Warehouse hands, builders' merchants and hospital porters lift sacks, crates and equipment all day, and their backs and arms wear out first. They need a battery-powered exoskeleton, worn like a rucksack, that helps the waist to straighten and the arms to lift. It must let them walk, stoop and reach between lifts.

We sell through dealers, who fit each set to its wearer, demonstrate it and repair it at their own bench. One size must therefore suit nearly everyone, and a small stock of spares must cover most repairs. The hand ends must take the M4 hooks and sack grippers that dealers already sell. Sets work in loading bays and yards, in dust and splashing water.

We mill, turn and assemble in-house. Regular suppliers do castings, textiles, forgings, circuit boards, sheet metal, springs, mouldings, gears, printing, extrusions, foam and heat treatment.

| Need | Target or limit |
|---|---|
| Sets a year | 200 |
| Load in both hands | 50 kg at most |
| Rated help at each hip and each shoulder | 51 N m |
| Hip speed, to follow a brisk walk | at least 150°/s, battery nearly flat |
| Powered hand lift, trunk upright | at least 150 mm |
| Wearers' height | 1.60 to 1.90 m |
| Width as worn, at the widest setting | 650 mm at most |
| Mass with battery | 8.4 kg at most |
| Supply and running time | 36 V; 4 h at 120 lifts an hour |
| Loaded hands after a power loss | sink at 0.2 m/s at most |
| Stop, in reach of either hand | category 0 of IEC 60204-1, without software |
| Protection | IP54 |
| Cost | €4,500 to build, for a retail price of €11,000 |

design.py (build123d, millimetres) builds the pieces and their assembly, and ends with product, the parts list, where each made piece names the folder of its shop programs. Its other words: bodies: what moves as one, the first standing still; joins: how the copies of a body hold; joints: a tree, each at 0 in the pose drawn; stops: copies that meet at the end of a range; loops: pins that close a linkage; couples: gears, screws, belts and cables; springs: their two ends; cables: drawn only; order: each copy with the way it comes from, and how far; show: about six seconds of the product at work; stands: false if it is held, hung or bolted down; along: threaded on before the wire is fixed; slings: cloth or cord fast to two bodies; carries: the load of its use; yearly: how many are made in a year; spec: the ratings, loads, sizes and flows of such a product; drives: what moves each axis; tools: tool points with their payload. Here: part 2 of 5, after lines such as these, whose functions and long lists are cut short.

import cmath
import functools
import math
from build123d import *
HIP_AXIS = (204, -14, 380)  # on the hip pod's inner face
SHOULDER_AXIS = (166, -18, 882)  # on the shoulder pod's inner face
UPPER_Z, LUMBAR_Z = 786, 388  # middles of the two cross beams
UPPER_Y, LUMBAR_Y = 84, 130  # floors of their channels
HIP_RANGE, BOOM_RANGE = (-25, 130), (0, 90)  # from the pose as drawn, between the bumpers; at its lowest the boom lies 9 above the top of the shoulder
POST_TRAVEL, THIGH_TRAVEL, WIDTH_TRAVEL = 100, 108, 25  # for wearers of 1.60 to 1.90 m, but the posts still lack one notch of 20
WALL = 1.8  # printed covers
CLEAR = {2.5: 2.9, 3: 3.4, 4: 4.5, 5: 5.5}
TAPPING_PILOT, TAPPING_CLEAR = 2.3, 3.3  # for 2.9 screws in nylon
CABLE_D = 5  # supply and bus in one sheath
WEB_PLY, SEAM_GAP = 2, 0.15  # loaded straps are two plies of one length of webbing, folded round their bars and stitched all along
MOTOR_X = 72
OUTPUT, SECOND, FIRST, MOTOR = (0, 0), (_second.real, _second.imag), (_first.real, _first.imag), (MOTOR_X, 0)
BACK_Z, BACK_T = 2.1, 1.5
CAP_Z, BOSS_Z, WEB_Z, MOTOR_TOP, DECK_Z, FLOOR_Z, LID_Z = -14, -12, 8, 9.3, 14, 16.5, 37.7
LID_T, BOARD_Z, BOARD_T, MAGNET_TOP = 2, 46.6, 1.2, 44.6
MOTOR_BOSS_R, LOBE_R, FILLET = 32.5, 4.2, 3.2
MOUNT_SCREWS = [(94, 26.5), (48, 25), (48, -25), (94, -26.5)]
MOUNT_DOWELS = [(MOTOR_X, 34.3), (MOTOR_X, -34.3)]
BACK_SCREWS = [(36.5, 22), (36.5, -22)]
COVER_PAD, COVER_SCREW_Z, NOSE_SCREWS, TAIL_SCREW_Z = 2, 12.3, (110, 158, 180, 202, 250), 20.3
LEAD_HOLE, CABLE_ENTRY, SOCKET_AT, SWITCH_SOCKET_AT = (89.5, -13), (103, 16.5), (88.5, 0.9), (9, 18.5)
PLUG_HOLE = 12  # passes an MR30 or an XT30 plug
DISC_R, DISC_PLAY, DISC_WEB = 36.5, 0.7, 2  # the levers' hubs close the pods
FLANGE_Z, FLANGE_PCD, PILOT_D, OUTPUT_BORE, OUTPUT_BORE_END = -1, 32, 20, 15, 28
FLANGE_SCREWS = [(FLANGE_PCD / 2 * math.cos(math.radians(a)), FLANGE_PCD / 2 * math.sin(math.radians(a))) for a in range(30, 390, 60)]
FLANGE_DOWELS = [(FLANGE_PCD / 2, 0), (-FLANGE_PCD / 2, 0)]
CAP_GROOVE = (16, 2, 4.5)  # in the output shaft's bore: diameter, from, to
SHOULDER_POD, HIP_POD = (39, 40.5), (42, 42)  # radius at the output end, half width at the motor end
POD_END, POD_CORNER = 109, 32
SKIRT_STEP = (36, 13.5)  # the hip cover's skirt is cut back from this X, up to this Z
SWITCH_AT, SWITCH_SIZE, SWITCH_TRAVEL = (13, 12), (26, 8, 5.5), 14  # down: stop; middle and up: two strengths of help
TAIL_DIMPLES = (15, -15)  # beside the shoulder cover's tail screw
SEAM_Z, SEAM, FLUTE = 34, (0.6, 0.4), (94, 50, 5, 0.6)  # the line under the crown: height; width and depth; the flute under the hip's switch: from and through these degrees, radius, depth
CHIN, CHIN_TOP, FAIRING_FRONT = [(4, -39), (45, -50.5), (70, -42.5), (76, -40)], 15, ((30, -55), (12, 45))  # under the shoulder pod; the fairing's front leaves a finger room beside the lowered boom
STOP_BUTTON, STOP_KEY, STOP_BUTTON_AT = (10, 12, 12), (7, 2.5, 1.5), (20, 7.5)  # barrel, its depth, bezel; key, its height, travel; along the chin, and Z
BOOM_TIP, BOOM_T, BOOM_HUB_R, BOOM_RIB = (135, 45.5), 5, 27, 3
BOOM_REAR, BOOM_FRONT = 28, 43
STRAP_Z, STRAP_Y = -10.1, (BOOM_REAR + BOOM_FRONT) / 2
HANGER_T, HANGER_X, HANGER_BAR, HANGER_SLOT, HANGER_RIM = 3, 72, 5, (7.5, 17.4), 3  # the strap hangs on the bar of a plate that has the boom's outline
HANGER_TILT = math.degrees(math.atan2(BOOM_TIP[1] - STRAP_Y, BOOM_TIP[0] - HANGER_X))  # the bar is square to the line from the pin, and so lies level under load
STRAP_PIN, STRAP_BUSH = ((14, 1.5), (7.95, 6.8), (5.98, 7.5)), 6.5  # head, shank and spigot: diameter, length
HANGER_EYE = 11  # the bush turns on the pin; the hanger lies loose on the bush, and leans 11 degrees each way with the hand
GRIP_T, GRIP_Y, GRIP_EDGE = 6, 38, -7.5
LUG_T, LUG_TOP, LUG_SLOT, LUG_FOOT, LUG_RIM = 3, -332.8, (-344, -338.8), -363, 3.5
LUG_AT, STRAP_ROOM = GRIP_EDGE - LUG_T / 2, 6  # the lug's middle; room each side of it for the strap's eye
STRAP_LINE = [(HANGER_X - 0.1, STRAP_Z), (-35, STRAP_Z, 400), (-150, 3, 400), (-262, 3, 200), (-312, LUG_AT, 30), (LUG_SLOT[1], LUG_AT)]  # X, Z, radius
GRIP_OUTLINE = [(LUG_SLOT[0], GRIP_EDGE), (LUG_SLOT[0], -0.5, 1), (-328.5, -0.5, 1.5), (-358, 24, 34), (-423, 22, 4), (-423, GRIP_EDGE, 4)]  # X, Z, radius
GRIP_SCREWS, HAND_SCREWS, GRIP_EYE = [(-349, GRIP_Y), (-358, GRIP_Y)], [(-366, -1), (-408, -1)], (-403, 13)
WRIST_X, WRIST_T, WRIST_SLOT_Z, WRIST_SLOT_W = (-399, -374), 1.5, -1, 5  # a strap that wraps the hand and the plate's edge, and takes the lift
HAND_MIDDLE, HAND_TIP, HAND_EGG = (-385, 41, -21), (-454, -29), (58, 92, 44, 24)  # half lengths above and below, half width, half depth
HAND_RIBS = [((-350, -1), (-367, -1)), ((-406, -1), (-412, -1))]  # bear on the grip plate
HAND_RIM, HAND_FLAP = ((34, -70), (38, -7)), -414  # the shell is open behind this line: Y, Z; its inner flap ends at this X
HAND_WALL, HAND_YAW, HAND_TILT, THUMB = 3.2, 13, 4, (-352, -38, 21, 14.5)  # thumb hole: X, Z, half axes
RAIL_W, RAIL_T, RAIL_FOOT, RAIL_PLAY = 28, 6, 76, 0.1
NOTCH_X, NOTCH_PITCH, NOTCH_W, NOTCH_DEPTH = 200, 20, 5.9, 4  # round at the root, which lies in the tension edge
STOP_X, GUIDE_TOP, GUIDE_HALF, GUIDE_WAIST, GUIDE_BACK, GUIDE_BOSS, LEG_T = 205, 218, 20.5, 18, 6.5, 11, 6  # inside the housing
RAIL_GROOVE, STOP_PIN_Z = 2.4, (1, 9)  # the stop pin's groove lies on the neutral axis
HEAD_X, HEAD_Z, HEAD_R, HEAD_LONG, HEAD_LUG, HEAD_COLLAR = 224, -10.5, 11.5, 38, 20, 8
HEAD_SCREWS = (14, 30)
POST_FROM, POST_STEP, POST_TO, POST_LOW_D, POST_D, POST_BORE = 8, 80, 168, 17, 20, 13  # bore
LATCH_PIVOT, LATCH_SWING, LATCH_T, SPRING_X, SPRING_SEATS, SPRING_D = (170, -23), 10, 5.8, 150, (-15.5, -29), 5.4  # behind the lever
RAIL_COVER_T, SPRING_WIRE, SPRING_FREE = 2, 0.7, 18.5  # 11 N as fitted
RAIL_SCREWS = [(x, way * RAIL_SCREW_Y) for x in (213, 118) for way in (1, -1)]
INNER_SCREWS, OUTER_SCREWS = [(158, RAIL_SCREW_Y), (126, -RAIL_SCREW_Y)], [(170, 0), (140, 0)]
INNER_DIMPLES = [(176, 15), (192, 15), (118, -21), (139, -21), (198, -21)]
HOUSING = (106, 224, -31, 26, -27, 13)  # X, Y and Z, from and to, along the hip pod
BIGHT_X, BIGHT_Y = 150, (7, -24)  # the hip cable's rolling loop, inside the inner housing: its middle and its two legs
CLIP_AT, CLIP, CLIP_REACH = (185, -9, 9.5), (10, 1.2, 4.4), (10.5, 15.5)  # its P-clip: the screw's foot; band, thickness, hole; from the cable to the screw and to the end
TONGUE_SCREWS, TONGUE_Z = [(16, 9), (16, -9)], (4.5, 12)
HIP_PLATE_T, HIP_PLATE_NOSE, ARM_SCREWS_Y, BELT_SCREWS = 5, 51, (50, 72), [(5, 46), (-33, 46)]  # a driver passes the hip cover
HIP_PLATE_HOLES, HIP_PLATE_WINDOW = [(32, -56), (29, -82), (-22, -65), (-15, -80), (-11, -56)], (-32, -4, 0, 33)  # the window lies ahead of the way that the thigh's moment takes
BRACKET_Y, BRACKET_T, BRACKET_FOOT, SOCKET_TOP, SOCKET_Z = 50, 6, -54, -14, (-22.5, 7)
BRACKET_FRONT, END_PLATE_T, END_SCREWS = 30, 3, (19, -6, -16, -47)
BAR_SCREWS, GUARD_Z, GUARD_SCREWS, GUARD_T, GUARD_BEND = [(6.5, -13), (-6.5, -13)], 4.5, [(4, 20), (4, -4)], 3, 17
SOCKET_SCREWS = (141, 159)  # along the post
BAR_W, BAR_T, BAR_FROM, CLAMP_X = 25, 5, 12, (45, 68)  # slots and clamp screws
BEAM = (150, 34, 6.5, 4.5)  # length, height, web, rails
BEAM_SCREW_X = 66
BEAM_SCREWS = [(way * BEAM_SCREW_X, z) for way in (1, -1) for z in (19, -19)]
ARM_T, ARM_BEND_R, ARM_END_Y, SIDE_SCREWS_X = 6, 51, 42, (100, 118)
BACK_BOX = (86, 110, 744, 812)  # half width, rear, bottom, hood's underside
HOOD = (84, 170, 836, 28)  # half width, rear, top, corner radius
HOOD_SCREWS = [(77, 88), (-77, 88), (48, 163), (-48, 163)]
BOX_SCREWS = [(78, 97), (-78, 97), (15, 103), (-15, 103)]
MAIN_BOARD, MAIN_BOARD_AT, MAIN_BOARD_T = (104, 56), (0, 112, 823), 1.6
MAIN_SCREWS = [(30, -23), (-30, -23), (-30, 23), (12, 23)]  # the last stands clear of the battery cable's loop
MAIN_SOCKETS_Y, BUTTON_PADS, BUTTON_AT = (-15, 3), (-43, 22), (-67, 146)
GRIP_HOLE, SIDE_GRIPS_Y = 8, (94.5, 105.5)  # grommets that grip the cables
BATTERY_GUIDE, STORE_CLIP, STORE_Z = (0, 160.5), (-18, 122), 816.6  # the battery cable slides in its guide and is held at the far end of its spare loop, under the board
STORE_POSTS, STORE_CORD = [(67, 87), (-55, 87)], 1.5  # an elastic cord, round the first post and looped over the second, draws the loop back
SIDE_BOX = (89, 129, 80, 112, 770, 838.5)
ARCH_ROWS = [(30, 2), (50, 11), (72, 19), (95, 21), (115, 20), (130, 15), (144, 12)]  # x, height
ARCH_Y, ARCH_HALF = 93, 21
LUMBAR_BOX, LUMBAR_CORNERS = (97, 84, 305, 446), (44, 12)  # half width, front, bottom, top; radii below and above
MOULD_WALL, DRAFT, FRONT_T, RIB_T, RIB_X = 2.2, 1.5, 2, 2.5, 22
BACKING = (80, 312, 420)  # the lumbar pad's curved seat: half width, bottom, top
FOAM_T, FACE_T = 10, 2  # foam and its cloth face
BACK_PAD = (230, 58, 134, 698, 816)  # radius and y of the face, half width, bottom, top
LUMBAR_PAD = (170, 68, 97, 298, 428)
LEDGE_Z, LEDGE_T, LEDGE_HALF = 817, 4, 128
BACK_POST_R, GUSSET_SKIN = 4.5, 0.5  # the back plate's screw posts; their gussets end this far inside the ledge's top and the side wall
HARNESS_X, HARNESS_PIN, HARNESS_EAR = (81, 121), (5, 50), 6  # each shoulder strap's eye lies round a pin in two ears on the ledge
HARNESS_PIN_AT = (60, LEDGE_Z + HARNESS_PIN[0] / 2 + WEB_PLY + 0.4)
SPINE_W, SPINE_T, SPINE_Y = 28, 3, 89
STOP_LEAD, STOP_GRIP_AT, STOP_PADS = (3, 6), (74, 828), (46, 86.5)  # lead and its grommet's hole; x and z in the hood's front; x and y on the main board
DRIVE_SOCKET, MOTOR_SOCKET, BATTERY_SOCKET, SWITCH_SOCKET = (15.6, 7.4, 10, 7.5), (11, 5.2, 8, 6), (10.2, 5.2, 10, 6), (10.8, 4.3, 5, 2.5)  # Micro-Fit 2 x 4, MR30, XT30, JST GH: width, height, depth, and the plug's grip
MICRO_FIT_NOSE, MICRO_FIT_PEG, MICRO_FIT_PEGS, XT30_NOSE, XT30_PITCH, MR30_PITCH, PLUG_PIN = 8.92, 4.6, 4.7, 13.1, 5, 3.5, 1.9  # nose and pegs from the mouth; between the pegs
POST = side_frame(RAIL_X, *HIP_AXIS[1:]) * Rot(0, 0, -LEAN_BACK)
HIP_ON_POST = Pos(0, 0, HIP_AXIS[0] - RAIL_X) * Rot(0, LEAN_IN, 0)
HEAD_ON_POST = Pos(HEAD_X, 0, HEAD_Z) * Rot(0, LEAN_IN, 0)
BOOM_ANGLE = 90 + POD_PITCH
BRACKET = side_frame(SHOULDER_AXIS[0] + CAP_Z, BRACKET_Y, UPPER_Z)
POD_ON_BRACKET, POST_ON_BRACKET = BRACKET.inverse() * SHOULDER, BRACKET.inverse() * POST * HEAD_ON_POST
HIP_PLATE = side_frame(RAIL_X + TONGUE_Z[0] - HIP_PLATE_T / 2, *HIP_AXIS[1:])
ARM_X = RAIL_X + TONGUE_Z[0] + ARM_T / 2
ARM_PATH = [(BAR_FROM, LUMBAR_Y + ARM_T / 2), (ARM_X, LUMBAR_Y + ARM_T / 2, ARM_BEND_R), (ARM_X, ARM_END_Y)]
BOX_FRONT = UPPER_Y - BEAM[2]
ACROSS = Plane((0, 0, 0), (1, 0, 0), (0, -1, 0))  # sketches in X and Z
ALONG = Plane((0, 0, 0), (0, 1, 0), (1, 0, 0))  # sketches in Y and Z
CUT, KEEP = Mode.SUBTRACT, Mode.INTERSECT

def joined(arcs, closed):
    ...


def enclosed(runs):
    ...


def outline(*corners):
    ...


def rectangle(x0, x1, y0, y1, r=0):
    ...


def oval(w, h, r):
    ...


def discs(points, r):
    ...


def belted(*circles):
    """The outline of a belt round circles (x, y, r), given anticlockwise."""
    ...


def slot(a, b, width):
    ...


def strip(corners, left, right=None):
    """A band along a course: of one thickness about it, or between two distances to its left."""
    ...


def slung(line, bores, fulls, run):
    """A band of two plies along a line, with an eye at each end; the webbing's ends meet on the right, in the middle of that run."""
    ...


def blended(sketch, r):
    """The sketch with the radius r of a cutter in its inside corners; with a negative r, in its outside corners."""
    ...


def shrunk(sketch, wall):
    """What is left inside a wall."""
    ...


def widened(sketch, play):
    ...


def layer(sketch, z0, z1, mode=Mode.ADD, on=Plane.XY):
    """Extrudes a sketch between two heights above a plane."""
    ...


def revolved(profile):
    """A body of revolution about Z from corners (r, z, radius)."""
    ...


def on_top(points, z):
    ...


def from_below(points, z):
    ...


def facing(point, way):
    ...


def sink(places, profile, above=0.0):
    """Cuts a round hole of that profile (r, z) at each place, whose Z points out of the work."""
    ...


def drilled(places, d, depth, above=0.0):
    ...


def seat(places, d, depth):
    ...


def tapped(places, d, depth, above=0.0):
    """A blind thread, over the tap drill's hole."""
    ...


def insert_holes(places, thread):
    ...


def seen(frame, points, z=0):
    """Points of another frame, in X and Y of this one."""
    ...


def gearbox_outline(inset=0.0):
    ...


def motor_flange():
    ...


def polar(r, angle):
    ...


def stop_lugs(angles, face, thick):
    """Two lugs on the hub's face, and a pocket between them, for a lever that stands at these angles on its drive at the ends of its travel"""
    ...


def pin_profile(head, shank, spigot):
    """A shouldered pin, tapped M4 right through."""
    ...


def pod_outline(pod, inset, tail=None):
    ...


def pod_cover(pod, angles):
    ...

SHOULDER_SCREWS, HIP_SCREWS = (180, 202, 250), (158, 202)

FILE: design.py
def stop_button_place():
    """On the chin's front face, with Z out of it."""
    (ax, ay), (bx, by), (along, z) = *CHIN[:2], STOP_BUTTON_AT
    return Pos(ax, ay, z) * Rot(0, 0, math.degrees(math.atan2(by - ay, bx - ax))) * Pos(along, 0, 0) * Rot(90, 0, 0)


@functools.cache
def make_left_shoulder_cover():
    barrel, deep, _ = STOP_BUTTON
    with BuildPart() as cover:
        add(pod_cover(SHOULDER_POD, SHOULDER_SCREWS))
        drilled([facing((POD_END, y, TAIL_SCREW_Z), (1, 0, 0)) for y in TAIL_DIMPLES], 3.5, 1.4)
        layer(rectangle(-barrel / 2 - 2, barrel / 2 + 2, -barrel, barrel / 2 + 0.5, 2), -deep, 0, CUT, Plane(stop_button_place()))  # passes over the stop button, behind the chin
    return cover.part


def switch_place():
    return Plane((SWITCH_AT[0], HIP_POD[0], SWITCH_AT[1]), (1, 0, 0), (0, 1, 0)).location


@functools.cache
def make_left_hip_cover():
    (x, z), (start, angle, r, deep) = SKIRT_STEP, FLUTE
    with BuildPart() as cover:
        add(pod_cover(HIP_POD, HIP_SCREWS))
        layer(outline((x - 2, -1), (POD_END + 5, -1), (POD_END + 5, z), (x + 4, z, 2)), -50, 50, CUT, ACROSS)
        beside_case = (pod_outline(HIP_POD, 1) & rectangle(x - 3, POD_END, -50, 50)) - widened(blended(gearbox_outline() + motor_flange(), FILLET), 0.4)
        layer(beside_case - slot((CABLE_ENTRY[0], -CABLE_ENTRY[1]), (96, -9), CABLE_D + 1), z + 0.3, z + 2.3)  # rim that closes the gap beside the gear case; its slot passes over the plugged cable
        layer(oval(SWITCH_SIZE[0] + 0.2, SWITCH_SIZE[1] + 0.2, 4), -4, 1, CUT, Plane(switch_place()))
        revolve(Rot(0, 0, start) * ACROSS.location * discs([(HIP_POD[0] + r - deep, SWITCH_AT[1])], r), Axis.Z, angle, mode=CUT)
    return cover.part


def back_outline(pod, x0, x1):
    """What lies between the cover, the lever's hub and the motor."""
    return (pod_outline(pod, WALL + 0.3) & rectangle(x0, x1, -50, 50)) - discs([OUTPUT], DISC_R + DISC_PLAY) - rectangle(0, 60, -13, 13) - widened(motor_flange(), 0.4)


def back_screw_places():
    return from_below(BACK_SCREWS, BACK_Z - BACK_T)


@functools.cache
def make_left_shoulder_pod_back():
    """A fairing round the motor, between the cover and the bracket; its chin carries the stop button."""
    (low, high), floor, rim, pod = FAIRING_FRONT, CAP_Z + 0.3, -0.2, pod_outline(SHOULDER_POD, 0)
    chin = outline(CHIN[0], (*CHIN[1], 14), (*CHIN[2], 20), CHIN[3], (CHIN[3][0], -30), (CHIN[0][0], -30))
    shape = blended(((pod + chin) & outline(low, (120, low[1]), (120, high[1]), high)) - discs([OUTPUT], DISC_R + DISC_PLAY), -1)
    beside_cover = chin - pod_outline(SHOULDER_POD, -0.3)
    with BuildPart() as back:
        layer(shape, floor, rim)
        layer(shrunk(shape, WALL), floor + WALL, rim, CUT)
        layer(widened(motor_flange(), 0.4) + discs([(CABLE_ENTRY[0] + 0.5, -CABLE_ENTRY[1])], 2.7), floor, floor + WALL, CUT)
        layer(discs(BACK_SCREWS, 4.4), floor, BACK_Z)
        layer(back_outline(SHOULDER_POD, 12, 42), rim - 0.3, BACK_Z)
        layer(beside_cover & rectangle(CHIN[0][0] + 4, CHIN[3][0] - 4, -60, 0), rim, CHIN_TOP)
        layer(shrunk(chin, WALL) & rectangle(CHIN[0][0] + 9, CHIN[2][0] - 5, -60, -39), WALL, CHIN_TOP - WALL, CUT)
        drilled([stop_button_place()], STOP_BUTTON[0] + 0.2, WALL + 4)
        sink(back_screw_places(), [(2.7, 0), (CLEAR[2.5] / 2, 0), (CLEAR[2.5] / 2, -BACK_T)], 20)
    return back.part


def make_hip_pod_back():
    """A ring round the link's hub, with a wall across each end of the lugs' track"""
    shape, low, (x, top) = back_outline(HIP_POD, -50, 41), BACK_Z - BACK_T, SKIRT_STEP
    with BuildPart() as back:
        layer(shape, low, BACK_Z)
        layer(shape & rectangle(-50, 12, -50, 50), low, 6)
        layer((shape & rectangle(x - 1.2 - WALL, x - 1.2, -50, 50)) - oval(200, 52, 0), low, top)
        drilled(back_screw_places(), CLEAR[2.5], BACK_T)
    return back.part


# ---------------------------------------------------------------- boom, lifting strap and hand piece
def flange_holes(z0, z1):
    """The output flange: a 20 pilot, six M4 and two dowels on a 32 circle."""
    seat(on_top([OUTPUT], z1), PILOT_D, z1 - z0)
    layer(discs(FLANGE_SCREWS, CLEAR[4] / 2) + discs(FLANGE_DOWELS, 2), z0, z1, CUT)


def boom_blade(foot):
    x, y = BOOM_TIP
    return [(foot, BOOM_REAR), (x - 50, BOOM_REAR, 150), (x + 18, y - 6.5, 6), (x + 15, y + 11.5, 6), (x - 10, y + 8, 8), (x - 22, y + 2, 20), (x - 52, BOOM_FRONT, 100), (foot, BOOM_FRONT)]


@functools.cache
def make_left_boom():
    inner, blade = FLANGE_Z - BOOM_T, boom_blade(34)
    shape = blended(outline((18, 0), (22, BOOM_REAR), *blade[1:-1], (8, BOOM_FRONT, 25), polar(DISC_R - 0.3, 114)) + discs([OUTPUT], DISC_R), 8)  # inside corners keep the cutter's radius
    with BuildPart() as boom:
        layer(shape, inner, FLANGE_Z)
        stop_lugs([BOOM_ANGLE + angle for angle in BOOM_RANGE], FLANGE_Z, BOOM_T)
        layer(rectangle(42, 76, BOOM_REAR + 3.5, BOOM_FRONT - 4.5, 2), FLANGE_Z, FLANGE_Z + BOOM_RIB)
        layer(shape & rectangle(BOOM_TIP[0] - 14, BOOM_TIP[0] + 30, 0, 80), FLANGE_Z, FLANGE_Z + BOOM_RIB)
        flange_holes(inner, FLANGE_Z)
        seat(from_below([BOOM_TIP], inner), 6, BOOM_T + BOOM_RIB)
    return boom.part


def make_hub_cap():
    rim, face = FLANGE_Z - BOOM_T, -21
    spigot, barb = OUTPUT_BORE / 2 - 0.05, CAP_GROOVE[1]
    rings = [(24, face), (22.5, face + 1), (20, face + 1), (18.5, face), (16, face), (14.5, face + 1), (10, face + 1), (8.5, face), (6, face), (5, face + 1), (3, face + 1), (2, face)]
    finger = [(spigot, face + 2.5), (spigot, barb), (spigot + 0.5, barb + 0.85), (spigot + 0.5, barb + 1.3), (spigot - 0.5, barb + 3.5), (spigot - 1.6, barb + 3.5), (spigot - 1.6, face + 2.5)]  # the barb's back slopes 30 degrees, so that a pull frees it
    with BuildPart() as cap:
        add(revolved([(0, face), *rings[::-1], (BOOM_HUB_R + 0.5, face, 2), (BOOM_HUB_R + 0.5, rim), (BOOM_HUB_R - 1, rim), (BOOM_HUB_R - 1, face + 2.5), *finger, (0, face + 2.5)]))
        layer(oval(OUTPUT_BORE + 3, 2, 0) + oval(2, OUTPUT_BORE + 3, 0), rim - 7, barb + 3.5, CUT)  # four fingers
        layer(rectangle(-BOOM_HUB_R - 1, 2 - BOOM_HUB_R, -4, 4), rim - 2, rim, CUT)  # pry notch
    return cap.part


def make_pivot_pin():
    with BuildPart() as pin:
        add(revolved(pin_profile(*STRAP_PIN)))
    return pin.part


def make_strap_hanger():
    (high, wide), bar = HANGER_SLOT, Pos(HANGER_X, STRAP_Y) * Rot(0, 0, HANGER_TILT)
    frame = bar * rectangle(-HANGER_BAR, high + HANGER_RIM, -wide / 2 - HANGER_RIM, wide / 2 + HANGER_RIM, 3)
    with BuildPart() as hanger:
        layer(blended(outline(*boom_blade(HANGER_X)) + frame, 8) - bar * rectangle(0, high, -wide / 2, wide / 2, 1) - discs([BOOM_TIP], HANGER_EYE / 2), -HANGER_T / 2, HANGER_T / 2)
    return hanger.part


STRAP_PATH = slung(STRAP_LINE, (2 * WEB_PLY, 2 * WEB_PLY), (HANGER_BAR + 2, LUG_TOP - LUG_SLOT[1] + 0.5), 2)


@functools.cache
def make_left_lifting_strap():
    """All its yarn goes round the hanger's bar and the lug's; each fold is sewn back over 150 and more."""
    with BuildPart() as strap:
        layer(strip(STRAP_PATH, WEB_PLY), -BOOM_FRONT, -BOOM_REAR, on=ACROSS)
    return strap.part


def make_strap_lug():
    """On the grip plate's edge; the lifting strap is sewn round its bar"""
    rear, front = BOOM_REAR - 0.3, BOOM_FRONT + 0.3
    shape = outline((LUG_TOP, rear - LUG_RIM, 3), (LUG_TOP, front + LUG_RIM, 3), (LUG_SLOT[0] - 3, front + LUG_RIM, 6), (LUG_FOOT, GRIP_Y + 4, 3), (LUG_FOOT, GRIP_Y - 4, 3), (LUG_SLOT[0] - 3, rear - LUG_RIM, 6))
    with BuildPart() as lug:
        layer(shape - rectangle(*LUG_SLOT, rear, front, 1) - discs(GRIP_SCREWS, CLEAR[3] / 2), -LUG_T / 2, LUG_T / 2)
    return lug.part


def make_grip_plate():
    wrist = slot((WRIST_X[0] + 0.5, WRIST_SLOT_Z), (WRIST_X[1] - 0.5, WRIST_SLOT_Z), WRIST_SLOT_W)
    with BuildPart() as plate:
        layer(outline(*GRIP_OUTLINE) - wrist - discs(HAND_SCREWS, TAPPING_CLEAR / 2) - discs([GRIP_EYE], 2), -GRIP_T / 2, GRIP_T / 2)  # the M4 takes a hook or a sack gripper, which are sold apart
        tapped([facing((x, GRIP_EDGE, 0), (0, -1, 0)) for x, _ in GRIP_SCREWS], 3, 8)
    return plate.part


def hand_body(wall):
    """An egg, flattened from front to back and cut flat at both ends."""
    (x, y, z), (above, below, wide, deep), sections = HAND_MIDDLE, (size - wall for size in HAND_EGG), []
    for angle in map(math.radians, range(8, 165, 12)):
        along = math.cos(angle) * (above + (below - above) * (1 - math.cos(angle)) / 2)
        with BuildSketch(ALONG.offset(x + along)) as section:
            with Locations((y, z + along * math.tan(math.radians(HAND_TILT)))):
                Ellipse(deep * math.sin(angle), wide * math.sin(angle), rotation=HAND_YAW)
        sections.append(section.sketch.faces()[0].outer_wire())
    return Solid.make_loft(sections)


@functools.cache
def make_left_hand_piece():
    """A guard for the back of the hand, open behind, with a rimmed hole for the thumb."""
    (x, z, long, short), (tip, middle), face, (inner, outer) = THUMB, HAND_TIP, GRIP_Y + GRIP_T / 2, HAND_RIM
    thumb = Plane((x, HAND_MIDDLE[1] + 6, z), (1, 0, 1), (0.05, 1, -0.05))
    with BuildPart() as cutter:
        layer(outline((-396, -75), (-396, -64.5), (HAND_FLAP, -58.5), (-432, -52, 50), (tip - 3, middle, 2), (-430, -9, 60), (-378, 28), (tip - 30, 28), (tip - 30, -75)), -80, 0, on=ACROSS)
        layer(outline((-388, -75), (-390, -51, 10), (-440, -37, 60), (tip - 6, middle), (tip - 6, -75)), -80, -HAND_MIDDLE[1] - 2, on=ACROSS)
        layer(outline((face, 40), (0, 40), (0, inner[1]), inner, outer, (face, outer[1])), tip - 10, -320, on=ALONG)
        layer(oval(2 * HAND_MIDDLE[1] + 4, 200, 0), tip - 10, HAND_FLAP - 1, on=ALONG)
        layer(rectangle(HAND_FLAP - 2, HAND_FLAP + 4, 0, HAND_MIDDLE[1] + 2.5) - discs([(HAND_FLAP + 4.5, HAND_MIDDLE[1] - 2.2)], 4.5), -75, -45)  # the flap's round end
        layer(rectangle(0, BOOM_FRONT + 0.5, LUG_AT - STRAP_ROOM, LUG_AT + STRAP_ROOM), LUG_SLOT[0], -320, on=ALONG)  # room for the strap's eye and its lug
        layer(rectangle(0, BOOM_FRONT + LUG_RIM + 0.8, GRIP_EDGE - LUG_T - 0.5, GRIP_EDGE + 0.5), LUG_FOOT, LUG_TOP + 0.5, on=ALONG)
        with BuildSketch(thumb):
            Ellipse(long, short)
        extrude(amount=40)
    with BuildPart() as rim:
        with BuildSketch(thumb):
            Ellipse(long + 2.2, short + 2.2)
        extrude(amount=40)
        add(hand_body(-0.8), mode=KEEP)
    with BuildPart() as bosses:
        for ends in HAND_RIBS:
            layer(slot(*ends, 9), -80, -face + 1, on=ACROSS)
    with BuildPart() as hand:
        add(hand_body(0))
        add(rim.part)
        add(hand_body(HAND_WALL) - bosses.part, mode=CUT)
        add(cutter.part, mode=CUT)
        drilled([facing((x, face, z), (0, -1, 0)) for x, z in HAND_SCREWS], TAPPING_PILOT, 7.6)
    return hand.part


# ---------------------------------------------------------------- post
def seat_plane():
    """The hip drive's mounting face."""
    return Plane(HIP_ON_POST * Pos(0, 0, CAP_Z))


def latch_way():
    """The way the latch's nose moves into a notch: square to its arm, so that the load can't open it."""
    arm = complex(NOTCH_X - LATCH_PIVOT[0], -RAIL_W / 2 - LATCH_PIVOT[1])
    return math.degrees(cmath.phase(arm)) + 90


def spring_pocket(floor, way):
    """Its corners are relieved, so that the spring stands on a flat."""
    return Pos(SPRING_X, floor + 5 * way) * oval(SPRING_D + 0.4, 10, 0) + discs([(SPRING_X + side * SPRING_D / 2, floor + 1.6 * way) for side in (1, -1)], 1.6)


@functools.cache
def make_left_post_guide():
    half, channel, face = GUIDE_HALF, RAIL_W / 2 + RAIL_PLAY, -RAIL_T / 2 - RAIL_PLAY
    (ax, ay), (bx, by) = seen(HIP_ON_POST, MOUNT_SCREWS[:2], CAP_Z)
    dx, dy = seen(HIP_ON_POST, MOUNT_DOWELS, CAP_Z)[0]
    flank = [(8, 16, 5), (32, 16, 8), (bx - 4, by + 5, 4), (dx, dy + 4.5, 8), (ax + 5, ay + 5, 4), (103, half, 8), (GUIDE_TOP, half, 3)]
    shape = outline(*[(x, -y, r) for x, y, r in flank], *flank[::-1])
    with BuildPart() as guide:
        layer(shape, face, TONGUE_Z[1])
        layer(rectangle(100, 240, -50, 50), GUIDE_BACK, 20, CUT)
        layer(rectangle(-10, 106, -50, 50), 0, 20, CUT, seat_plane())
        layer(blended(rectangle(36, 130, -60, 60) - rectangle(RAIL_FOOT - 2, 140, -half, half), -4.2), -LEG_T - 20, -LEG_T, CUT, seat_plane())
        layer(rectangle(0, 40, -50, 50), face, TONGUE_Z[0], CUT)
        layer(blended(rectangle(SPRING_X - 6, LATCH_PIVOT[0] + 6, LATCH_PIVOT[1] - 5.5, 0, 4) + rectangle(125, 200, -half, 5), 4.2), -face, GUIDE_BACK)  # ear for the latch and its spring
        layer(discs(OUTER_SCREWS, 4), GUIDE_BACK, GUIDE_BOSS)
        layer(discs([(STOP_X, 0)], 4.5), GUIDE_BACK, STOP_PIN_Z[1])
        layer(discs([CLIP_AT[:2]], 5.5), GUIDE_BACK, CLIP_AT[2])
        layer(rectangle(SPRING_X - 12, NOTCH_X + 7.5, -40, -GUIDE_WAIST, 1.6), face, -face, CUT)  # room for the latch
        layer(rectangle(RAIL_FOOT - 6, 240, -channel, channel), face - 1, -face, CUT)
        layer(rectangle(44, 113, -channel, channel, 5.2), -10, 20, CUT)
        layer(rectangle(148, 162, -7, 7, 4.2) + rectangle(119, 132, -7, 7, 4.2), -10, 20, CUT)  # lightening
        layer(rectangle(NOTCH_X - 4.5, NOTCH_X + 7.5, -half - 2, -channel + 1), face, -face, CUT)  # window for the latch's nose
        layer(spring_pocket(SPRING_SEATS[0], -1), face, -face, CUT)
        layer(discs(RAIL_SCREWS + INNER_SCREWS + OUTER_SCREWS, 1.5) + discs([LATCH_PIVOT, (STOP_X, 0), CLIP_AT[:2]], 2) + discs(TONGUE_SCREWS, 2.5), -10, 20, CUT)
        layer(discs(MOUNT_SCREWS, CLEAR[4] / 2) + discs(MOUNT_DOWELS, 1.5), -LEG_T - 0.5, 1, CUT, seat_plane())
    return guide.part


def head_screw_places(out=0.0):
    return [HEAD_ON_POST * Pos(x, 0, HEAD_LUG + out) for x in HEAD_SCREWS]


@functools.cache
def make_left_post_slide():
    head = Plane(HEAD_ON_POST * ALONG.location)
    with BuildPart() as slide:
        layer(belted((0, 0, HEAD_R), (HEAD_R - 4, HEAD_LUG - 4, 4), (4 - HEAD_R, HEAD_LUG - 4, 4)), -3, HEAD_LONG, on=head)
        layer(belted((0, 0, HEAD_R), (RAIL_W / 2 - 3, 8.5, 4), (RAIL_W / 2 - 3, HEAD_LUG - 4, 4), (3 - RAIL_W / 2, HEAD_LUG - 4, 4), (3 - RAIL_W / 2, 8.5, 4)), -3, HEAD_COLLAR, on=head)  # a collar takes the rail's whole width
        layer(rectangle(0, HEAD_X + 2, -30, 30), -40, 40, CUT)
        layer(outline((RAIL_FOOT, -RAIL_W / 2, 2), (HEAD_X + 3, -RAIL_W / 2), (HEAD_X + 3, RAIL_W / 2), (RAIL_FOOT, RAIL_W / 2, 2)), -RAIL_T / 2, RAIL_T / 2)
        notch = slot((-6, 0), (NOTCH_DEPTH - NOTCH_W / 2, 0), NOTCH_W)
        for x in range(NOTCH_X - POST_TRAVEL, NOTCH_X + 1, NOTCH_PITCH):
            layer(Pos(x, -RAIL_W / 2) * Rot(0, 0, latch_way()) * notch, -RAIL_T, RAIL_T, CUT)
        layer(slot((STOP_X - POST_TRAVEL + 0.25, 0), (STOP_X - 0.25, 0), 4.5), RAIL_T / 2 - RAIL_GROOVE, RAIL_T, CUT)
        mouth = [head.location * Pos(0, 0, HEAD_LONG)]
        seat(mouth, POST_LOW_D + 0.1, HEAD_LONG - POST_FROM)
        drilled(mouth, 8, HEAD_LONG + 2)
        drilled(head_screw_places(), 4, HEAD_LUG - 7)
    return slide.part


def make_post_latch():
    (px, py), wall = LATCH_PIVOT, -GUIDE_WAIST
    nose = seen(Pos(NOTCH_X, -RAIL_W / 2) * Rot(0, 0, latch_way()), [(-6, -2.7), (NOTCH_DEPTH - 0.3, -2.7), (NOTCH_DEPTH - 0.3, 2.7), (-6.2, 2.7)])
    heel = seen(Pos(px, py) * Rot(0, 0, LATCH_SWING), [(-56, -GUIDE_HALF - py), (-48, -GUIDE_HALF - py)])  # lies on the guide when the latch is open
    shape = outline((*nose[0], 2.6), (*nose[1], 2.5), (*nose[2], 2.5), (*nose[3], 1.6), (NOTCH_X - 7, wall - 1.5, 1.6), (NOTCH_X - 9, wall, 2), (NOTCH_X - 15, wall, 2), (px + 9, wall - 1, 6), (px - 4, wall - 1, 4), (SPRING_X + 6, -24.5, 6),
                    (*heel[1], 6), (*heel[0], 2), (px - 59, -35, 3), (px - 8, -53, 4), (px + 3, -42, 4), (px + 7, -27, 4), (NOTCH_X + 7, -26, 3))
    with BuildPart() as latch:
        layer(shape - spring_pocket(SPRING_SEATS[1], 1) - outline((px - 9, -32, 3), (px - 44, -33.5, 3), (px - 10, -47, 3)), -LATCH_T / 2, LATCH_T / 2)
        drilled(on_top([LATCH_PIVOT], LATCH_T / 2), 4.05, LATCH_T)
    return latch.part

def make_rail_cover():
    """Closes the guide's channel over the slide"""
    with BuildPart() as cover:
        shape = blended(rectangle(112, GUIDE_TOP, -GUIDE_HALF, GUIDE_HALF, 3) + rectangle(SPRING_X - 6, LATCH_PIVOT[0] + 6, LATCH_PIVOT[1] - 5.5, 0, 4), 3)
        layer(shape - discs(RAIL_SCREWS + INNER_SCREWS, CLEAR[3] / 2) - discs([LATCH_PIVOT], 2.1) - rectangle(122, 170, -7, 7, 5), -RAIL_COVER_T / 2, RAIL_COVER_T / 2)
    return cover.part


POST_PROFILE = [(POST_BORE / 2, POST_FROM), (POST_LOW_D / 2 - 0.5, POST_FROM), (POST_LOW_D / 2, POST_FROM + 0.5), (POST_LOW_D / 2, POST_STEP - 1), (POST_D / 2, POST_STEP + 0.5), (POST_D / 2, POST_TO - 0.5), (POST_D / 2 - 0.5, POST_TO), (POST_BORE / 2, POST_TO)]


def make_post():
    with BuildPart() as post:
        add(revolved(POST_PROFILE))
    return post.part


def housing_body(inset):
    x0, x1, y0, y1, z0, z1 = HOUSING
    with BuildPart() as body:
        layer(rectangle(y0 + inset, y1 - inset, z0 + inset, z1 - inset, 7 - inset), x0 - inset, x1 - inset, on=ALONG)
        fillet(body.faces().sort_by(Axis.X)[-1].edges(), 5 - inset)
    return HIP_ON_POST * body.part


HOUSING_SPLIT = RAIL_T / 2 + 0.5


@functools.cache
def make_left_outer_housing():
    with BuildPart() as shell:
        add(housing_body(0))
        add(housing_body(WALL), mode=CUT)
        add(housing_body(WALL / 2) & Solid.extrude(Pos(0, 0, GUIDE_BOSS) * discs(OUTER_SCREWS[:1], 4.3).faces()[0], (0, 0, 30)))
        add(housing_body(WALL / 2) & Solid.extrude(Pos(0, 0, GUIDE_BOSS) * discs(OUTER_SCREWS[1:], 4.3).faces()[0], (0, 0, 30)))
        layer(rectangle(0, 240, -50, 50), -40, HOUSING_SPLIT, CUT)
        sink(on_top(OUTER_SCREWS, GUIDE_BOSS + 2), [(3, 0), (CLEAR[3] / 2, 0), (CLEAR[3] / 2, -2)], 30)
        _, x1, _, y1, _, z1 = HOUSING
        layer(rectangle(x1 - 48, x1 + 5, y1 - 7, y1 + 5, 1), z1 - 0.7, z1 + 2, CUT, Plane(HIP_ON_POST))  # step along the front edge
        layer(strip([(x1 - 4, 2), (x1 - 19, 4, 8), (x1 - 27, -1)], SEAM[0]), -y1 - 1, SEAM[1] - y1, CUT, Plane(HIP_ON_POST * ACROSS.location))  # a hooked seam on the front
        drilled([HIP_ON_POST * Pos(x, y, z1) for x, y in ((x1 - 9, 17), (x1 - 9, -2), (x1 - 68, 20))], 2.5, 1)
    return shell.part


@functools.cache
def make_left_inner_housing():
    plate = -RAIL_T / 2 - RAIL_PLAY - RAIL_COVER_T
    with BuildPart() as shell:
        add(housing_body(0))
        add(housing_body(WALL), mode=CUT)
        for point in INNER_SCREWS:
            add(housing_body(WALL / 2) & Solid.extrude(Pos(0, 0, plate) * discs([point], 4.3).faces()[0], (0, 0, -30)))
        rib = rectangle(BIGHT_X - 5, GUIDE_TOP - 8, BIGHT_Y[0] + CABLE_D / 2 + 1, BIGHT_Y[0] + CABLE_D / 2 + 1 + WALL)
        add(housing_body(WALL / 2) & Solid.extrude(Pos(0, 0, plate - 0.5) * rib.faces()[0], (0, 0, -30)))  # makes the hip cable's loop roll back as the post is shortened
        layer(rectangle(0, 240, -50, 50), HOUSING_SPLIT, 50, CUT)
        layer(rectangle(GUIDE_TOP - 3, 240, -RAIL_W / 2 - 0.4, RAIL_W / 2 + 0.4), -HOUSING_SPLIT, 10, CUT)
        layer(rectangle(100, NOTCH_X + 11, -50, -GUIDE_WAIST), -HOUSING_SPLIT, 10, CUT)  # slot for the latch
        layer(slot((0, 0), (0, 10), 9), -8, 5, CUT, Plane(HEAD_ON_POST * ALONG.location))  # open, so that the housing goes on over the laid cable
        sink(from_below(INNER_SCREWS, plate - 2), [(3, 0), (CLEAR[3] / 2, 0), (CLEAR[3] / 2, -2)], 30)
        drilled([HIP_ON_POST * place for place in from_below([(x, 0) for x in range(116, 200, 12)], HOUSING[4])], 5, WALL)  # the rail shows through these
        drilled([HIP_ON_POST * place for place in from_below(INNER_DIMPLES, HOUSING[4])], 4, 0.8)
    return shell.part


def make_hip_plate():
    """Whole from the tongue's screws to the arm's, where it is bent with 10.5 N m at the hip's rated torque."""
    arm = [(LUMBAR_Z - HIP_AXIS[2], HIP_AXIS[1] - y) for y in ARM_SCREWS_Y]
    shape = outline((-40, HIP_PLATE_NOSE), (12, HIP_PLATE_NOSE), (12, 28, 8), (25.5, 16, 8), (25.5, -38, 12), (41, -50, 6), (41, -90, 5), (21, -96, 5), (-6, -96, 5), (-32, -78, 8), (-40, -20, 30))
    with BuildPart() as plate:
        layer(shape - rectangle(*HIP_PLATE_WINDOW, 8), -HIP_PLATE_T / 2, HIP_PLATE_T / 2)
        layer(discs(seen(HIP_PLATE.inverse() * POST, TONGUE_SCREWS) + arm, CLEAR[5] / 2) + discs(BELT_SCREWS, CLEAR[4] / 2) + discs(HIP_PLATE_HOLES, 2.6), -HIP_PLATE_T, HIP_PLATE_T, CUT)
    return plate.part


# ---------------------------------------------------------------- shoulder bracket
def socket_screw_places():
    return [Pos(*seen(POST_ON_BRACKET, [(x, 0)])[0], SOCKET_Z[0]) * Rot(180, 0, 0) for x in SOCKET_SCREWS]


@functools.cache
def make_left_shoulder_bracket():
    lobes = seen(POD_ON_BRACKET, [(95, 27), (MOTOR_X, 33), (34, 19), (34, -19), (MOTOR_X, -33), (95, -27), (99, 0)])  # the drive's seat
    rear = BRACKET_Y - UPPER_Y
    (_, low), (_, high) = seen(POST_ON_BRACKET, [(POST_TO - 35, 0), (POST_TO + 6, 0)])
    socket = outline((BRACKET_FOOT, low - 12.5, 3), (SOCKET_TOP, high - 12.5, 3), (SOCKET_TOP, high + 12.5, 3), (BRACKET_FOOT, low + 12.5, 3))
    boss = rectangle(-BAR_W / 2, BAR_W / 2, rear, rear + 10, 1)
    column = outline((BRACKET_FOOT, low - 12.5, 3), (-BAR_W / 2, high - 12.5), (-BAR_W / 2, rear, 1), (BAR_W / 2, rear, 1), (50, -28), (60, BRACKET_FRONT), (BRACKET_FOOT, BRACKET_FRONT, 3))
    with BuildPart() as bracket:
        layer(blended(belted(*[(x, y, 5) for x, y in lobes]) + column, 5.2), -BRACKET_T, 0)  # inside corners keep the cutter's radius
        layer(socket, SOCKET_Z[0], GUARD_Z)
        layer(socket & rectangle(BRACKET_FOOT - 1, BRACKET_FOOT + 20, -50, 50), 0, SOCKET_Z[1])
        layer(boss, -19, 0)
        layer(discs(GUARD_SCREWS, 4), 0, GUARD_Z)
        layer(outline((12, -18, 4.2), (33, -14, 4.2), (33, 21, 4.2), (12, 21, 4.2)), -BRACKET_T, 0, CUT)
        layer(POD_ON_BRACKET * Pos(0, 0, CAP_Z) * outline((38, -15, 5), (70, -25, 8), (96, -15, 8), (96, 15, 8), (70, 25, 8), (38, 15, 5)), -BRACKET_T, -1.5, CUT)
        layer(discs(seen(POD_ON_BRACKET, MOUNT_SCREWS), CLEAR[4] / 2) + discs(seen(POD_ON_BRACKET, MOUNT_DOWELS) + GUARD_SCREWS, 1.5), -BRACKET_T, GUARD_Z, CUT)
        layer(discs(seen(POD_ON_BRACKET, [(CABLE_ENTRY[0] + 1, -CABLE_ENTRY[1])]), 3.5), -BRACKET_T, 0, CUT)
        mouth = [POST_ON_BRACKET * Pos(POST_TO - 40, 0, 0) * Rot(0, -90, 0)]
        drilled(mouth, POST_D + 0.1, 40)
        drilled(mouth, 8, 50)
        drilled(socket_screw_places(), 4, 10)
        drilled([facing((x, rear, z), (0, -1, 0)) for x, z in BAR_SCREWS], 5, 10)
        tapped([facing((x, BRACKET_FRONT, -BRACKET_T / 2), (0, 1, 0)) for x in END_SCREWS], 3, 6)
    return bracket.part


def end_plate_place():
    return BRACKET * Pos(0, BRACKET_FRONT + END_PLATE_T / 2, 0) * ACROSS.location


def make_end_plate():
    with BuildPart() as plate:
        shape = outline((BRACKET_FOOT, -9, 2), (20, -9, 3), (26, -15, 2), (31, -15, 2), (31, 4, 5), (BRACKET_FOOT, 4, 4))
        layer(shape - discs([(-31, -14)], 9) - discs([(x, -BRACKET_T / 2) for x in END_SCREWS] + [(26, -9)], CLEAR[3] / 2), -END_PLATE_T / 2, END_PLATE_T / 2)
    return plate.part


GUARD_KNEE = -14
GUARD_PATH = [(12, GUARD_Z + GUARD_T / 2), (GUARD_KNEE, GUARD_Z + GUARD_T / 2, 1.5 * GUARD_T), (GUARD_KNEE - 56, GUARD_Z + GUARD_T / 2 + 56 * math.tan(math.radians(GUARD_BEND)))]


@functools.cache
def make_left_post_guard():
    flare = Plane(Pos(GUARD_KNEE, 0, GUARD_Z + GUARD_T / 2) * Rot(0, GUARD_BEND, 0))
    with BuildPart() as guard:
        layer(strip(GUARD_PATH, GUARD_T), -27, 9, on=ACROSS)
        layer(rectangle(-80, -3, -40, 40), -10, 10, CUT, flare)
        layer(outline((-3, -9), (-3, 27), (-30, 23, 10), (-54, 16, 2), (-54, -10, 2), (-24, -20, 8)), -GUARD_T / 2, GUARD_T / 2, on=flare)
        layer(discs([(-44, 2)], 3.5) + slot((-31, -8), (-34, -3), 3.5), -5, 5, CUT, flare)
        layer(discs(GUARD_SCREWS, CLEAR[3] / 2), 0, 10, CUT)
    return guard.part


# ---------------------------------------------------------------- cross beams and bars; the pieces of the back have x, y and z as the product has
def make_cross_beam():
    """The bars of both sides slide in its channel"""
    long, high, web, rails = BEAM
    with BuildPart() as beam:
        layer(blended(oval(long, high, 3) + discs(BEAM_SCREWS, 4.5), 4.2), -web, rails)
        layer(oval(long + 2, BAR_W + 0.3, 0), 0, rails, CUT)
        layer(oval(72, 19, 5.2) + [Pos(way * sum(CLAMP_X) / 2, 0) * oval(11, 19, 4.2) for way in (1, -1)], -web, 0, CUT)
        layer(discs([(way * x, 0) for x in CLAMP_X for way in (1, -1)], 2.5) + discs(BEAM_SCREWS, TAPPING_CLEAR / 2), -web, rails, CUT)
    return beam.part


def width_slot():
    return slot((CLAMP_X[0] - WIDTH_TRAVEL + 0.25, 0), (CLAMP_X[1] - 0.25, 0), CLEAR[5])


def bar_screw_points():
    return [(SHOULDER_AXIS[0] + CAP_Z + z, x) for x, z in BAR_SCREWS]


def make_shoulder_bar():
    with BuildPart() as bar:
        layer(rectangle(BAR_FROM, SHOULDER_AXIS[0] + CAP_Z - 5, -BAR_W / 2, BAR_W / 2, 3) - width_slot(), -BAR_T / 2, BAR_T / 2)
        layer(discs(bar_screw_points(), CLEAR[5] / 2) + discs([(x, 0) for x in SIDE_SCREWS_X], 1.5), -BAR_T, BAR_T, CUT)
    return bar.part


def make_lumbar_arm():
    with BuildPart() as arm:
        layer(strip([(x, y - LUMBAR_Y, *r) for x, y, *r in ARM_PATH], ARM_T), -BAR_W / 2, BAR_W / 2)
        layer(width_slot(), -ARM_T - 1, 1, CUT, ACROSS)
        layer(discs([(y - LUMBAR_Y, 0) for y in ARM_SCREWS_Y], 2.5), ARM_X - ARM_T, ARM_X + ARM_T, CUT, ALONG)
    return arm.part


# ---------------------------------------------------------------- upper back, about the middle of the upper beam's channel
UPPER, LUMBAR = Pos(0, UPPER_Y, UPPER_Z), Pos(0, LUMBAR_Y, LUMBAR_Z)
REARWARD = Plane((0, 0, 0), (1, 0, 0), (0, 1, 0))  # sketches in x and -z


def plane_of(origin, plane=Plane.XY):
    """A plane of the product, as seen from a piece's origin."""
    return Plane(origin.inverse() * plane.location)


def pad_ring(pad, r0, r1, half):
    """A band behind a pad's face, from r0 to r1 behind it, ending radially where the face is half wide."""
    r, y = pad[:2]
    centre, angle = complex(0, y - r), math.asin(half / r)
    end = lambda behind, way: centre + cmath.rect(r + behind, math.pi / 2 + way * angle)
    return enclosed(joined([(end(r1, -1), end(r1, 1), 2 * angle), (end(r0, 1), end(r0, -1), -2 * angle)], True))


def beam_posts(y0, y1, r=4.4):
    layer(discs(BEAM_SCREWS, r), y0, y1, on=REARWARD)


def beam_screw_places(y):
    return [REARWARD.location * Pos(x, z, y) for x, z in BEAM_SCREWS]


def clamp_places(y):
    return [REARWARD.location * Pos(way * x, 0, y) for way in (1, -1) for x in CLAMP_X]


def harness_pin_place(way=1):
    """It goes in from the middle, and ends in the outer ear."""
    return facing((way * (sum(HARNESS_X) - HARNESS_PIN[1]) / 2, *HARNESS_PIN_AT), (way, 0, 0))


def make_back_plate():
    """Seats the back pad, and passes the shoulder straps' pull to the upper beam."""
    at, behind, (half, _, bottom, _) = plane_of(UPPER), FOAM_T + FACE_T, BACK_BOX
    (y, z), r = HARNESS_PIN_AT, HARNESS_PIN[0] / 2 + 3.5
    wearer = discs([(0, BACK_PAD[1] - BACK_PAD[0])], BACK_PAD[0] + behind + 0.5)
    inset = BACK_POST_R + GUSSET_SKIN
    gusset = [BEAM_SCREWS[1], *[(x, UPPER_Z - LEDGE_Z + inset) for x in (BEAM_SCREW_X, half - inset)]]
    with BuildPart() as plate:
        layer(rectangle(-half, half, 40, BOX_FRONT), bottom, LEDGE_Z, on=at)
        layer(rectangle(-half + WALL, half - WALL, 40, BOX_FRONT), bottom + WALL, LEDGE_Z - LEDGE_T, CUT, at)
        layer(outline((-LEDGE_HALF, 30), (LEDGE_HALF, 30), (LEDGE_HALF, y + r + 0.5, 1), (half, BOX_FRONT), (-half, BOX_FRONT), (-LEDGE_HALF, y + r + 0.5, 1)), LEDGE_Z - LEDGE_T, LEDGE_Z, on=at)  # ledge for the shoulder straps
        for x in (BEAM_SCREW_X, -BEAM_SCREW_X, 36, -36):  # ribs that bear on the beam
            layer(rectangle(x - RIB_T / 2, x + RIB_T / 2, 40, BOX_FRONT), bottom, LEDGE_Z, on=at)
        beam_posts(-30, -BEAM[2], BACK_POST_R)
        for way in (1, -1):  # a gusset takes each strap's pull from the ledge to the upper post
            layer(belted(*[(way * x, down, BACK_POST_R) for x, down in gusset[::way]]), -30, -BEAM[2], on=REARWARD)
        layer(wearer, bottom - 1, LEDGE_Z + 1, CUT, at)
        layer(pad_ring(BACK_PAD, behind, behind + WALL, 119), bottom, LEDGE_Z, on=at)
        layer(oval(60, 44, 8), -60, -BEAM[2] - 1, CUT, REARWARD.shift_origin((0, 0, -10)))
        insert_holes(beam_screw_places(-BEAM[2]), 3)
        for way in (1, -1):
            for x in (HARNESS_X[0] - 0.5 - HARNESS_EAR, HARNESS_X[1] + 0.5):
                layer(rectangle(y - r, y + r, LEDGE_Z, z) + discs([HARNESS_PIN_AT], r), *sorted((way * x, way * (x + HARNESS_EAR))), on=plane_of(UPPER, ALONG))
            layer(discs([OUTPUT], HARNESS_PIN[0] / 2 + 0.05), -HARNESS_EAR, HARNESS_PIN[1], CUT, Plane(UPPER.inverse() * harness_pin_place(way)))
    return plate.part


def hood_outline(inset=0.0):
    half, rear, _, r = HOOD
    return outline((inset - half, BOX_FRONT + inset, 4 - inset), (half - inset, BOX_FRONT + inset, 4 - inset), (half - inset, rear - inset, r - inset), (inset - half, rear - inset, r - inset))


def box_body(half, y0, y1, z0, z1, corner, edge):
    """A box with round corners as seen from behind, and a round rear edge."""
    with BuildPart() as body:
        layer(rectangle(-half, half, -z1, -z0, corner), y0, y1, on=REARWARD)
        fillet(body.faces().sort_by(Axis.Y)[-1].edges(), edge)
    return body.part


def main_board_points():
    return [(MAIN_BOARD_AT[0] + x, MAIN_BOARD_AT[1] + y) for x, y in MAIN_SCREWS]


def side_cable_z():
    return MAIN_BOARD_AT[2] + MAIN_BOARD_T + DRIVE_SOCKET[1] / 2


def make_back_box():
    at, (half, rear, bottom, top) = plane_of(UPPER), BACK_BOX
    with BuildPart() as box:
        add(at.location * box_body(half, BOX_FRONT, rear, bottom, top + 15, 9, 7))
        add(at.location * box_body(half - WALL, BOX_FRONT, rear - WALL, bottom + WALL, top - WALL, 9 - WALL, 7 - WALL), mode=CUT)
        layer(oval(400, 400, 0), top, top + 15, CUT, at)
        beam_posts(BEAM[3], rear - UPPER_Y - 0.5)
        sink(beam_screw_places(BEAM[3] + 2), [(3.1, 0), (TAPPING_CLEAR / 2, 0), (TAPPING_CLEAR / 2, -2)], rear - UPPER_Y)
        drilled(clamp_places(rear - UPPER_Y), 6, WALL)  # a key reaches the clamp screws
        layer(oval(2 * half + 2, BAR_W + 1, 0), -BEAM[2], BAR_T + 0.5, CUT, REARWARD)
        layer(rectangle(-SPINE_W / 2 - 1, SPINE_W / 2 + 1, SPINE_Y - 2.5, SPINE_Y + 4.5, 1), bottom, bottom + WALL, CUT, at)
        layer(discs(BOX_SCREWS, 3.4), top - 9, top, on=at)
        layer(discs(BOX_SCREWS, TAPPING_PILOT / 2), top - 9, top, CUT, at)
    return box.part


def make_back_hood():
    at, (half, rear, top, r), floor = plane_of(UPPER), HOOD, BACK_BOX[3]
    with BuildPart() as hood:
        layer(hood_outline(), floor, top, on=at)
        layer(hood_outline(WALL), floor + WALL, top, CUT, at)
        layer(discs(HOOD_SCREWS, 3.4), floor + WALL, top, on=at)
        layer(discs(main_board_points(), 3.4), floor + WALL, MAIN_BOARD_AT[2], on=at)
        layer(discs(HOOD_SCREWS, TAPPING_PILOT / 2), top - 9, top, CUT, at)
        layer(discs(main_board_points(), TAPPING_PILOT / 2), floor + 0.8, MAIN_BOARD_AT[2], CUT, at)
        layer(discs([BATTERY_GUIDE], PLUG_HOLE / 2) + discs(BOX_SCREWS, TAPPING_CLEAR / 2), floor, floor + WALL, CUT, at)
        clip = Pos(STORE_CLIP[1], STORE_Z) * (rectangle(-4.5, 4.5, -3.5, 3) - discs([OUTPUT], CABLE_D / 2) - rectangle(-2.1, 2.1, 0, 4))
        layer(clip, STORE_CLIP[0] - 3, STORE_CLIP[0] + 3, on=plane_of(UPPER, ALONG))  # takes the pull off the board's plug
        layer(discs(STORE_POSTS, 2.5), floor + WALL, STORE_Z + 2, on=at)
        layer(discs(STORE_POSTS, 4), STORE_Z + 2, STORE_Z + 2 + WALL, on=at)
        layer(discs([(way * (half - r), rear + 0.3) for way in (1, -1)], 0.9), floor, top, CUT, at)  # seams at the rear corners
        layer(discs([(way * STOP_GRIP_AT[0], -STOP_GRIP_AT[1]) for way in (1, -1)], STOP_LEAD[1] / 2), BOX_FRONT - 1, BOX_FRONT + WALL + 1, CUT, plane_of(UPPER, REARWARD))  # the mushroom heads' leads
        for y in SIDE_GRIPS_Y:  # the drive cables' grommets drop into these
            layer(slot((y, side_cable_z()), (y, top + 10), GRIP_HOLE), -half - 1, half + 1, CUT, plane_of(UPPER, ALONG))
    return hood.part


def make_back_lid():
    at, top = plane_of(UPPER), HOOD[2]
    with BuildPart() as lid:
        layer(hood_outline(), top, top + LID_T, on=at)
        chamfer(lid.faces().sort_by(Axis.Z)[-1].edges(), 1)
        layer(discs(HOOD_SCREWS, TAPPING_CLEAR / 2) + discs([BUTTON_AT], 6.1), top, top + LID_T, CUT, at)
    return lid.part


def arch_body(rows, wall):
    sections = []
    for x, high in rows:
        with BuildSketch(plane_of(UPPER, ALONG).offset(x)) as section:
            with Locations((ARCH_Y, SIDE_BOX[5] - 4)):
                Ellipse(ARCH_HALF - wall, high + 4 - wall)
        sections.append(section.sketch.faces()[0].outer_wire())
    return Solid.make_loft(sections)


@functools.cache
def make_left_side_cover():
    at, side, (x0, x1, y0, y1, z0, z1) = plane_of(UPPER), plane_of(UPPER, ALONG), SIDE_BOX
    with BuildPart() as cover:
        add(arch_body(ARCH_ROWS, 0))
        add(arch_body(ARCH_ROWS, WALL + 0.2), mode=CUT)
        layer(oval(400, 400, 0), z1 - 40, z1, CUT, at)
        layer(outline((x0, y0), (x1, y0), (x1, y1, 5), (x0, y1, 5)), z0, z1, on=at)
        layer(outline((x0 + WALL, y0), (x1 - WALL, y0), (x1 - WALL, y1 - WALL, 3), (x0 + WALL, y1 - WALL, 3)), z0 + WALL, z1, CUT, at)
        layer(rectangle(x0 + 5, x1 - 5, y1 - 1.5, y1 + 0.6), z1 - 2, z1 + 1.5, on=at)
        layer(rectangle(y0 - 1, UPPER_Y + BAR_T + 0.3, UPPER_Z - BAR_W / 2 - 0.3, UPPER_Z + BAR_W / 2 + 0.3), x0 - 1, x1 + 1, CUT, side)
        layer(outline((y0 - 1, 815), (y1 - 3, 815, 3), (y1 - 3, z1), (y0 - 1, z1)), x0 - 1, x0 + 5, CUT, side)  # way for the cables
        posts = [(x, 0) for x in SIDE_SCREWS_X]
        layer(discs(posts, 4.3), BAR_T, y1 - UPPER_Y - 0.5, on=REARWARD)
        sink([REARWARD.location * Pos(x, 0, BAR_T + 3) for x in SIDE_SCREWS_X], [(3, 0), (CLEAR[3] / 2, 0), (CLEAR[3] / 2, -3)], 30)
    return cover.part


def make_main_board():
    """Fuse, main switch, brake chopper, controller and motion sensor"""
    with BuildPart() as board:
        layer(oval(*MAIN_BOARD, 3), 0, MAIN_BOARD_T)
        drilled(on_top(MAIN_SCREWS, MAIN_BOARD_T), 3.2, MAIN_BOARD_T)
        drilled(on_top([(way * (MAIN_BOARD[0] / 2 - MICRO_FIT_PEG), y + side * MICRO_FIT_PEGS / 2) for way in (1, -1) for y in MAIN_SOCKETS_Y for side in (1, -1)], MAIN_BOARD_T), 3, MAIN_BOARD_T)
        drilled(on_top([(way * XT30_PITCH / 2, MAIN_BOARD[1] / 2 - XT30_NOSE) for way in (1, -1)], MAIN_BOARD_T), PLUG_PIN, MAIN_BOARD_T)
    return board.part


# ---------------------------------------------------------------- lumbar box, dock and battery
def lumbar_outline(inset):
    (half, _, bottom, top), (low, high) = LUMBAR_BOX, (r - inset for r in LUMBAR_CORNERS)
    x, y0, y1 = half - inset, LUMBAR_Z - top + inset, LUMBAR_Z - bottom - inset
    return outline((-x, y0, high), (x, y0, high), (x, y1, low), (-x, y1, low))


def lumbar_tray(inset):
    rim = LUMBAR_BOX[1] + FRONT_T - LUMBAR_Y
    with BuildPart() as tray:
        extrude(REARWARD.offset(rim).location * lumbar_outline(inset), amount=-BEAM[2] - inset - rim, taper=DRAFT)  # draft
        fillet(tray.faces().sort_by(Axis.Y)[-1].edges(), 10 - inset)
    return tray.part


def spine_notch():
    half, rim, floor = SPINE_W / 2 + 1, LUMBAR_BOX[1] + FRONT_T - LUMBAR_Y, SPINE_Y - LUMBAR_Y + 2.5
    return outline((-half - 0.5, rim), (half + 0.5, rim), (half, floor, 1), (-half, floor, 1))


def make_lumbar_shell():
    top = LUMBAR_BOX[3] - LUMBAR_Z
    with BuildPart() as shell:
        add(lumbar_tray(0))
        add(lumbar_tray(MOULD_WALL), mode=CUT)
        drilled(beam_screw_places(-BEAM[2]), TAPPING_CLEAR, MOULD_WALL)
        layer(spine_notch(), top - 4, top, CUT)
    return shell.part


def make_lumbar_plate():
    """Closes the shell, seats the pad, and carries the pad's thrust through four ribs to the beam"""
    at, side, back, (half, bottom, top) = plane_of(LUMBAR), plane_of(LUMBAR, ALONG), plane_of(LUMBAR, REARWARD), BACKING
    behind, front, floor = FOAM_T + FACE_T, LUMBAR_BOX[1], LUMBAR_Y - BEAM[2] - MOULD_WALL
    rib = outline((50, bottom + 14), (front + FRONT_T, bottom + 14), (floor, LUMBAR_Z - 24), (floor, LUMBAR_Z + 24), (50, LUMBAR_Z + 24))
    with BuildPart() as plate:
        layer(pad_ring(LUMBAR_PAD, behind, behind + FRONT_T, half + 5), bottom, top, on=at)
        layer(outline((-half, -top, 28), (half, -top, 28), (half, -bottom, 40), (-half, -bottom, 40)), 0, front, KEEP, back)
        layer(lumbar_outline(0) - rectangle(-60, 60, LUMBAR_Z - top + 10, LUMBAR_Z - bottom - 12, 8), front - LUMBAR_Y, front + FRONT_T - LUMBAR_Y, on=REARWARD)
        with BuildPart(mode=Mode.PRIVATE) as ribs:
            for x in (BEAM_SCREW_X, -BEAM_SCREW_X, RIB_X, -RIB_X):
                layer(rib, x - RIB_T / 2, x + RIB_T / 2, on=side)
            layer(discs([(0, LUMBAR_PAD[1] - LUMBAR_PAD[0])], LUMBAR_PAD[0] + behind + 1), bottom, top, CUT, at)
        add(ribs.part)
        beam_posts(front - LUMBAR_Y, floor - LUMBAR_Y, 3.5)
        drilled(beam_screw_places(floor - LUMBAR_Y), TAPPING_PILOT, 8.5)
    return plate.part
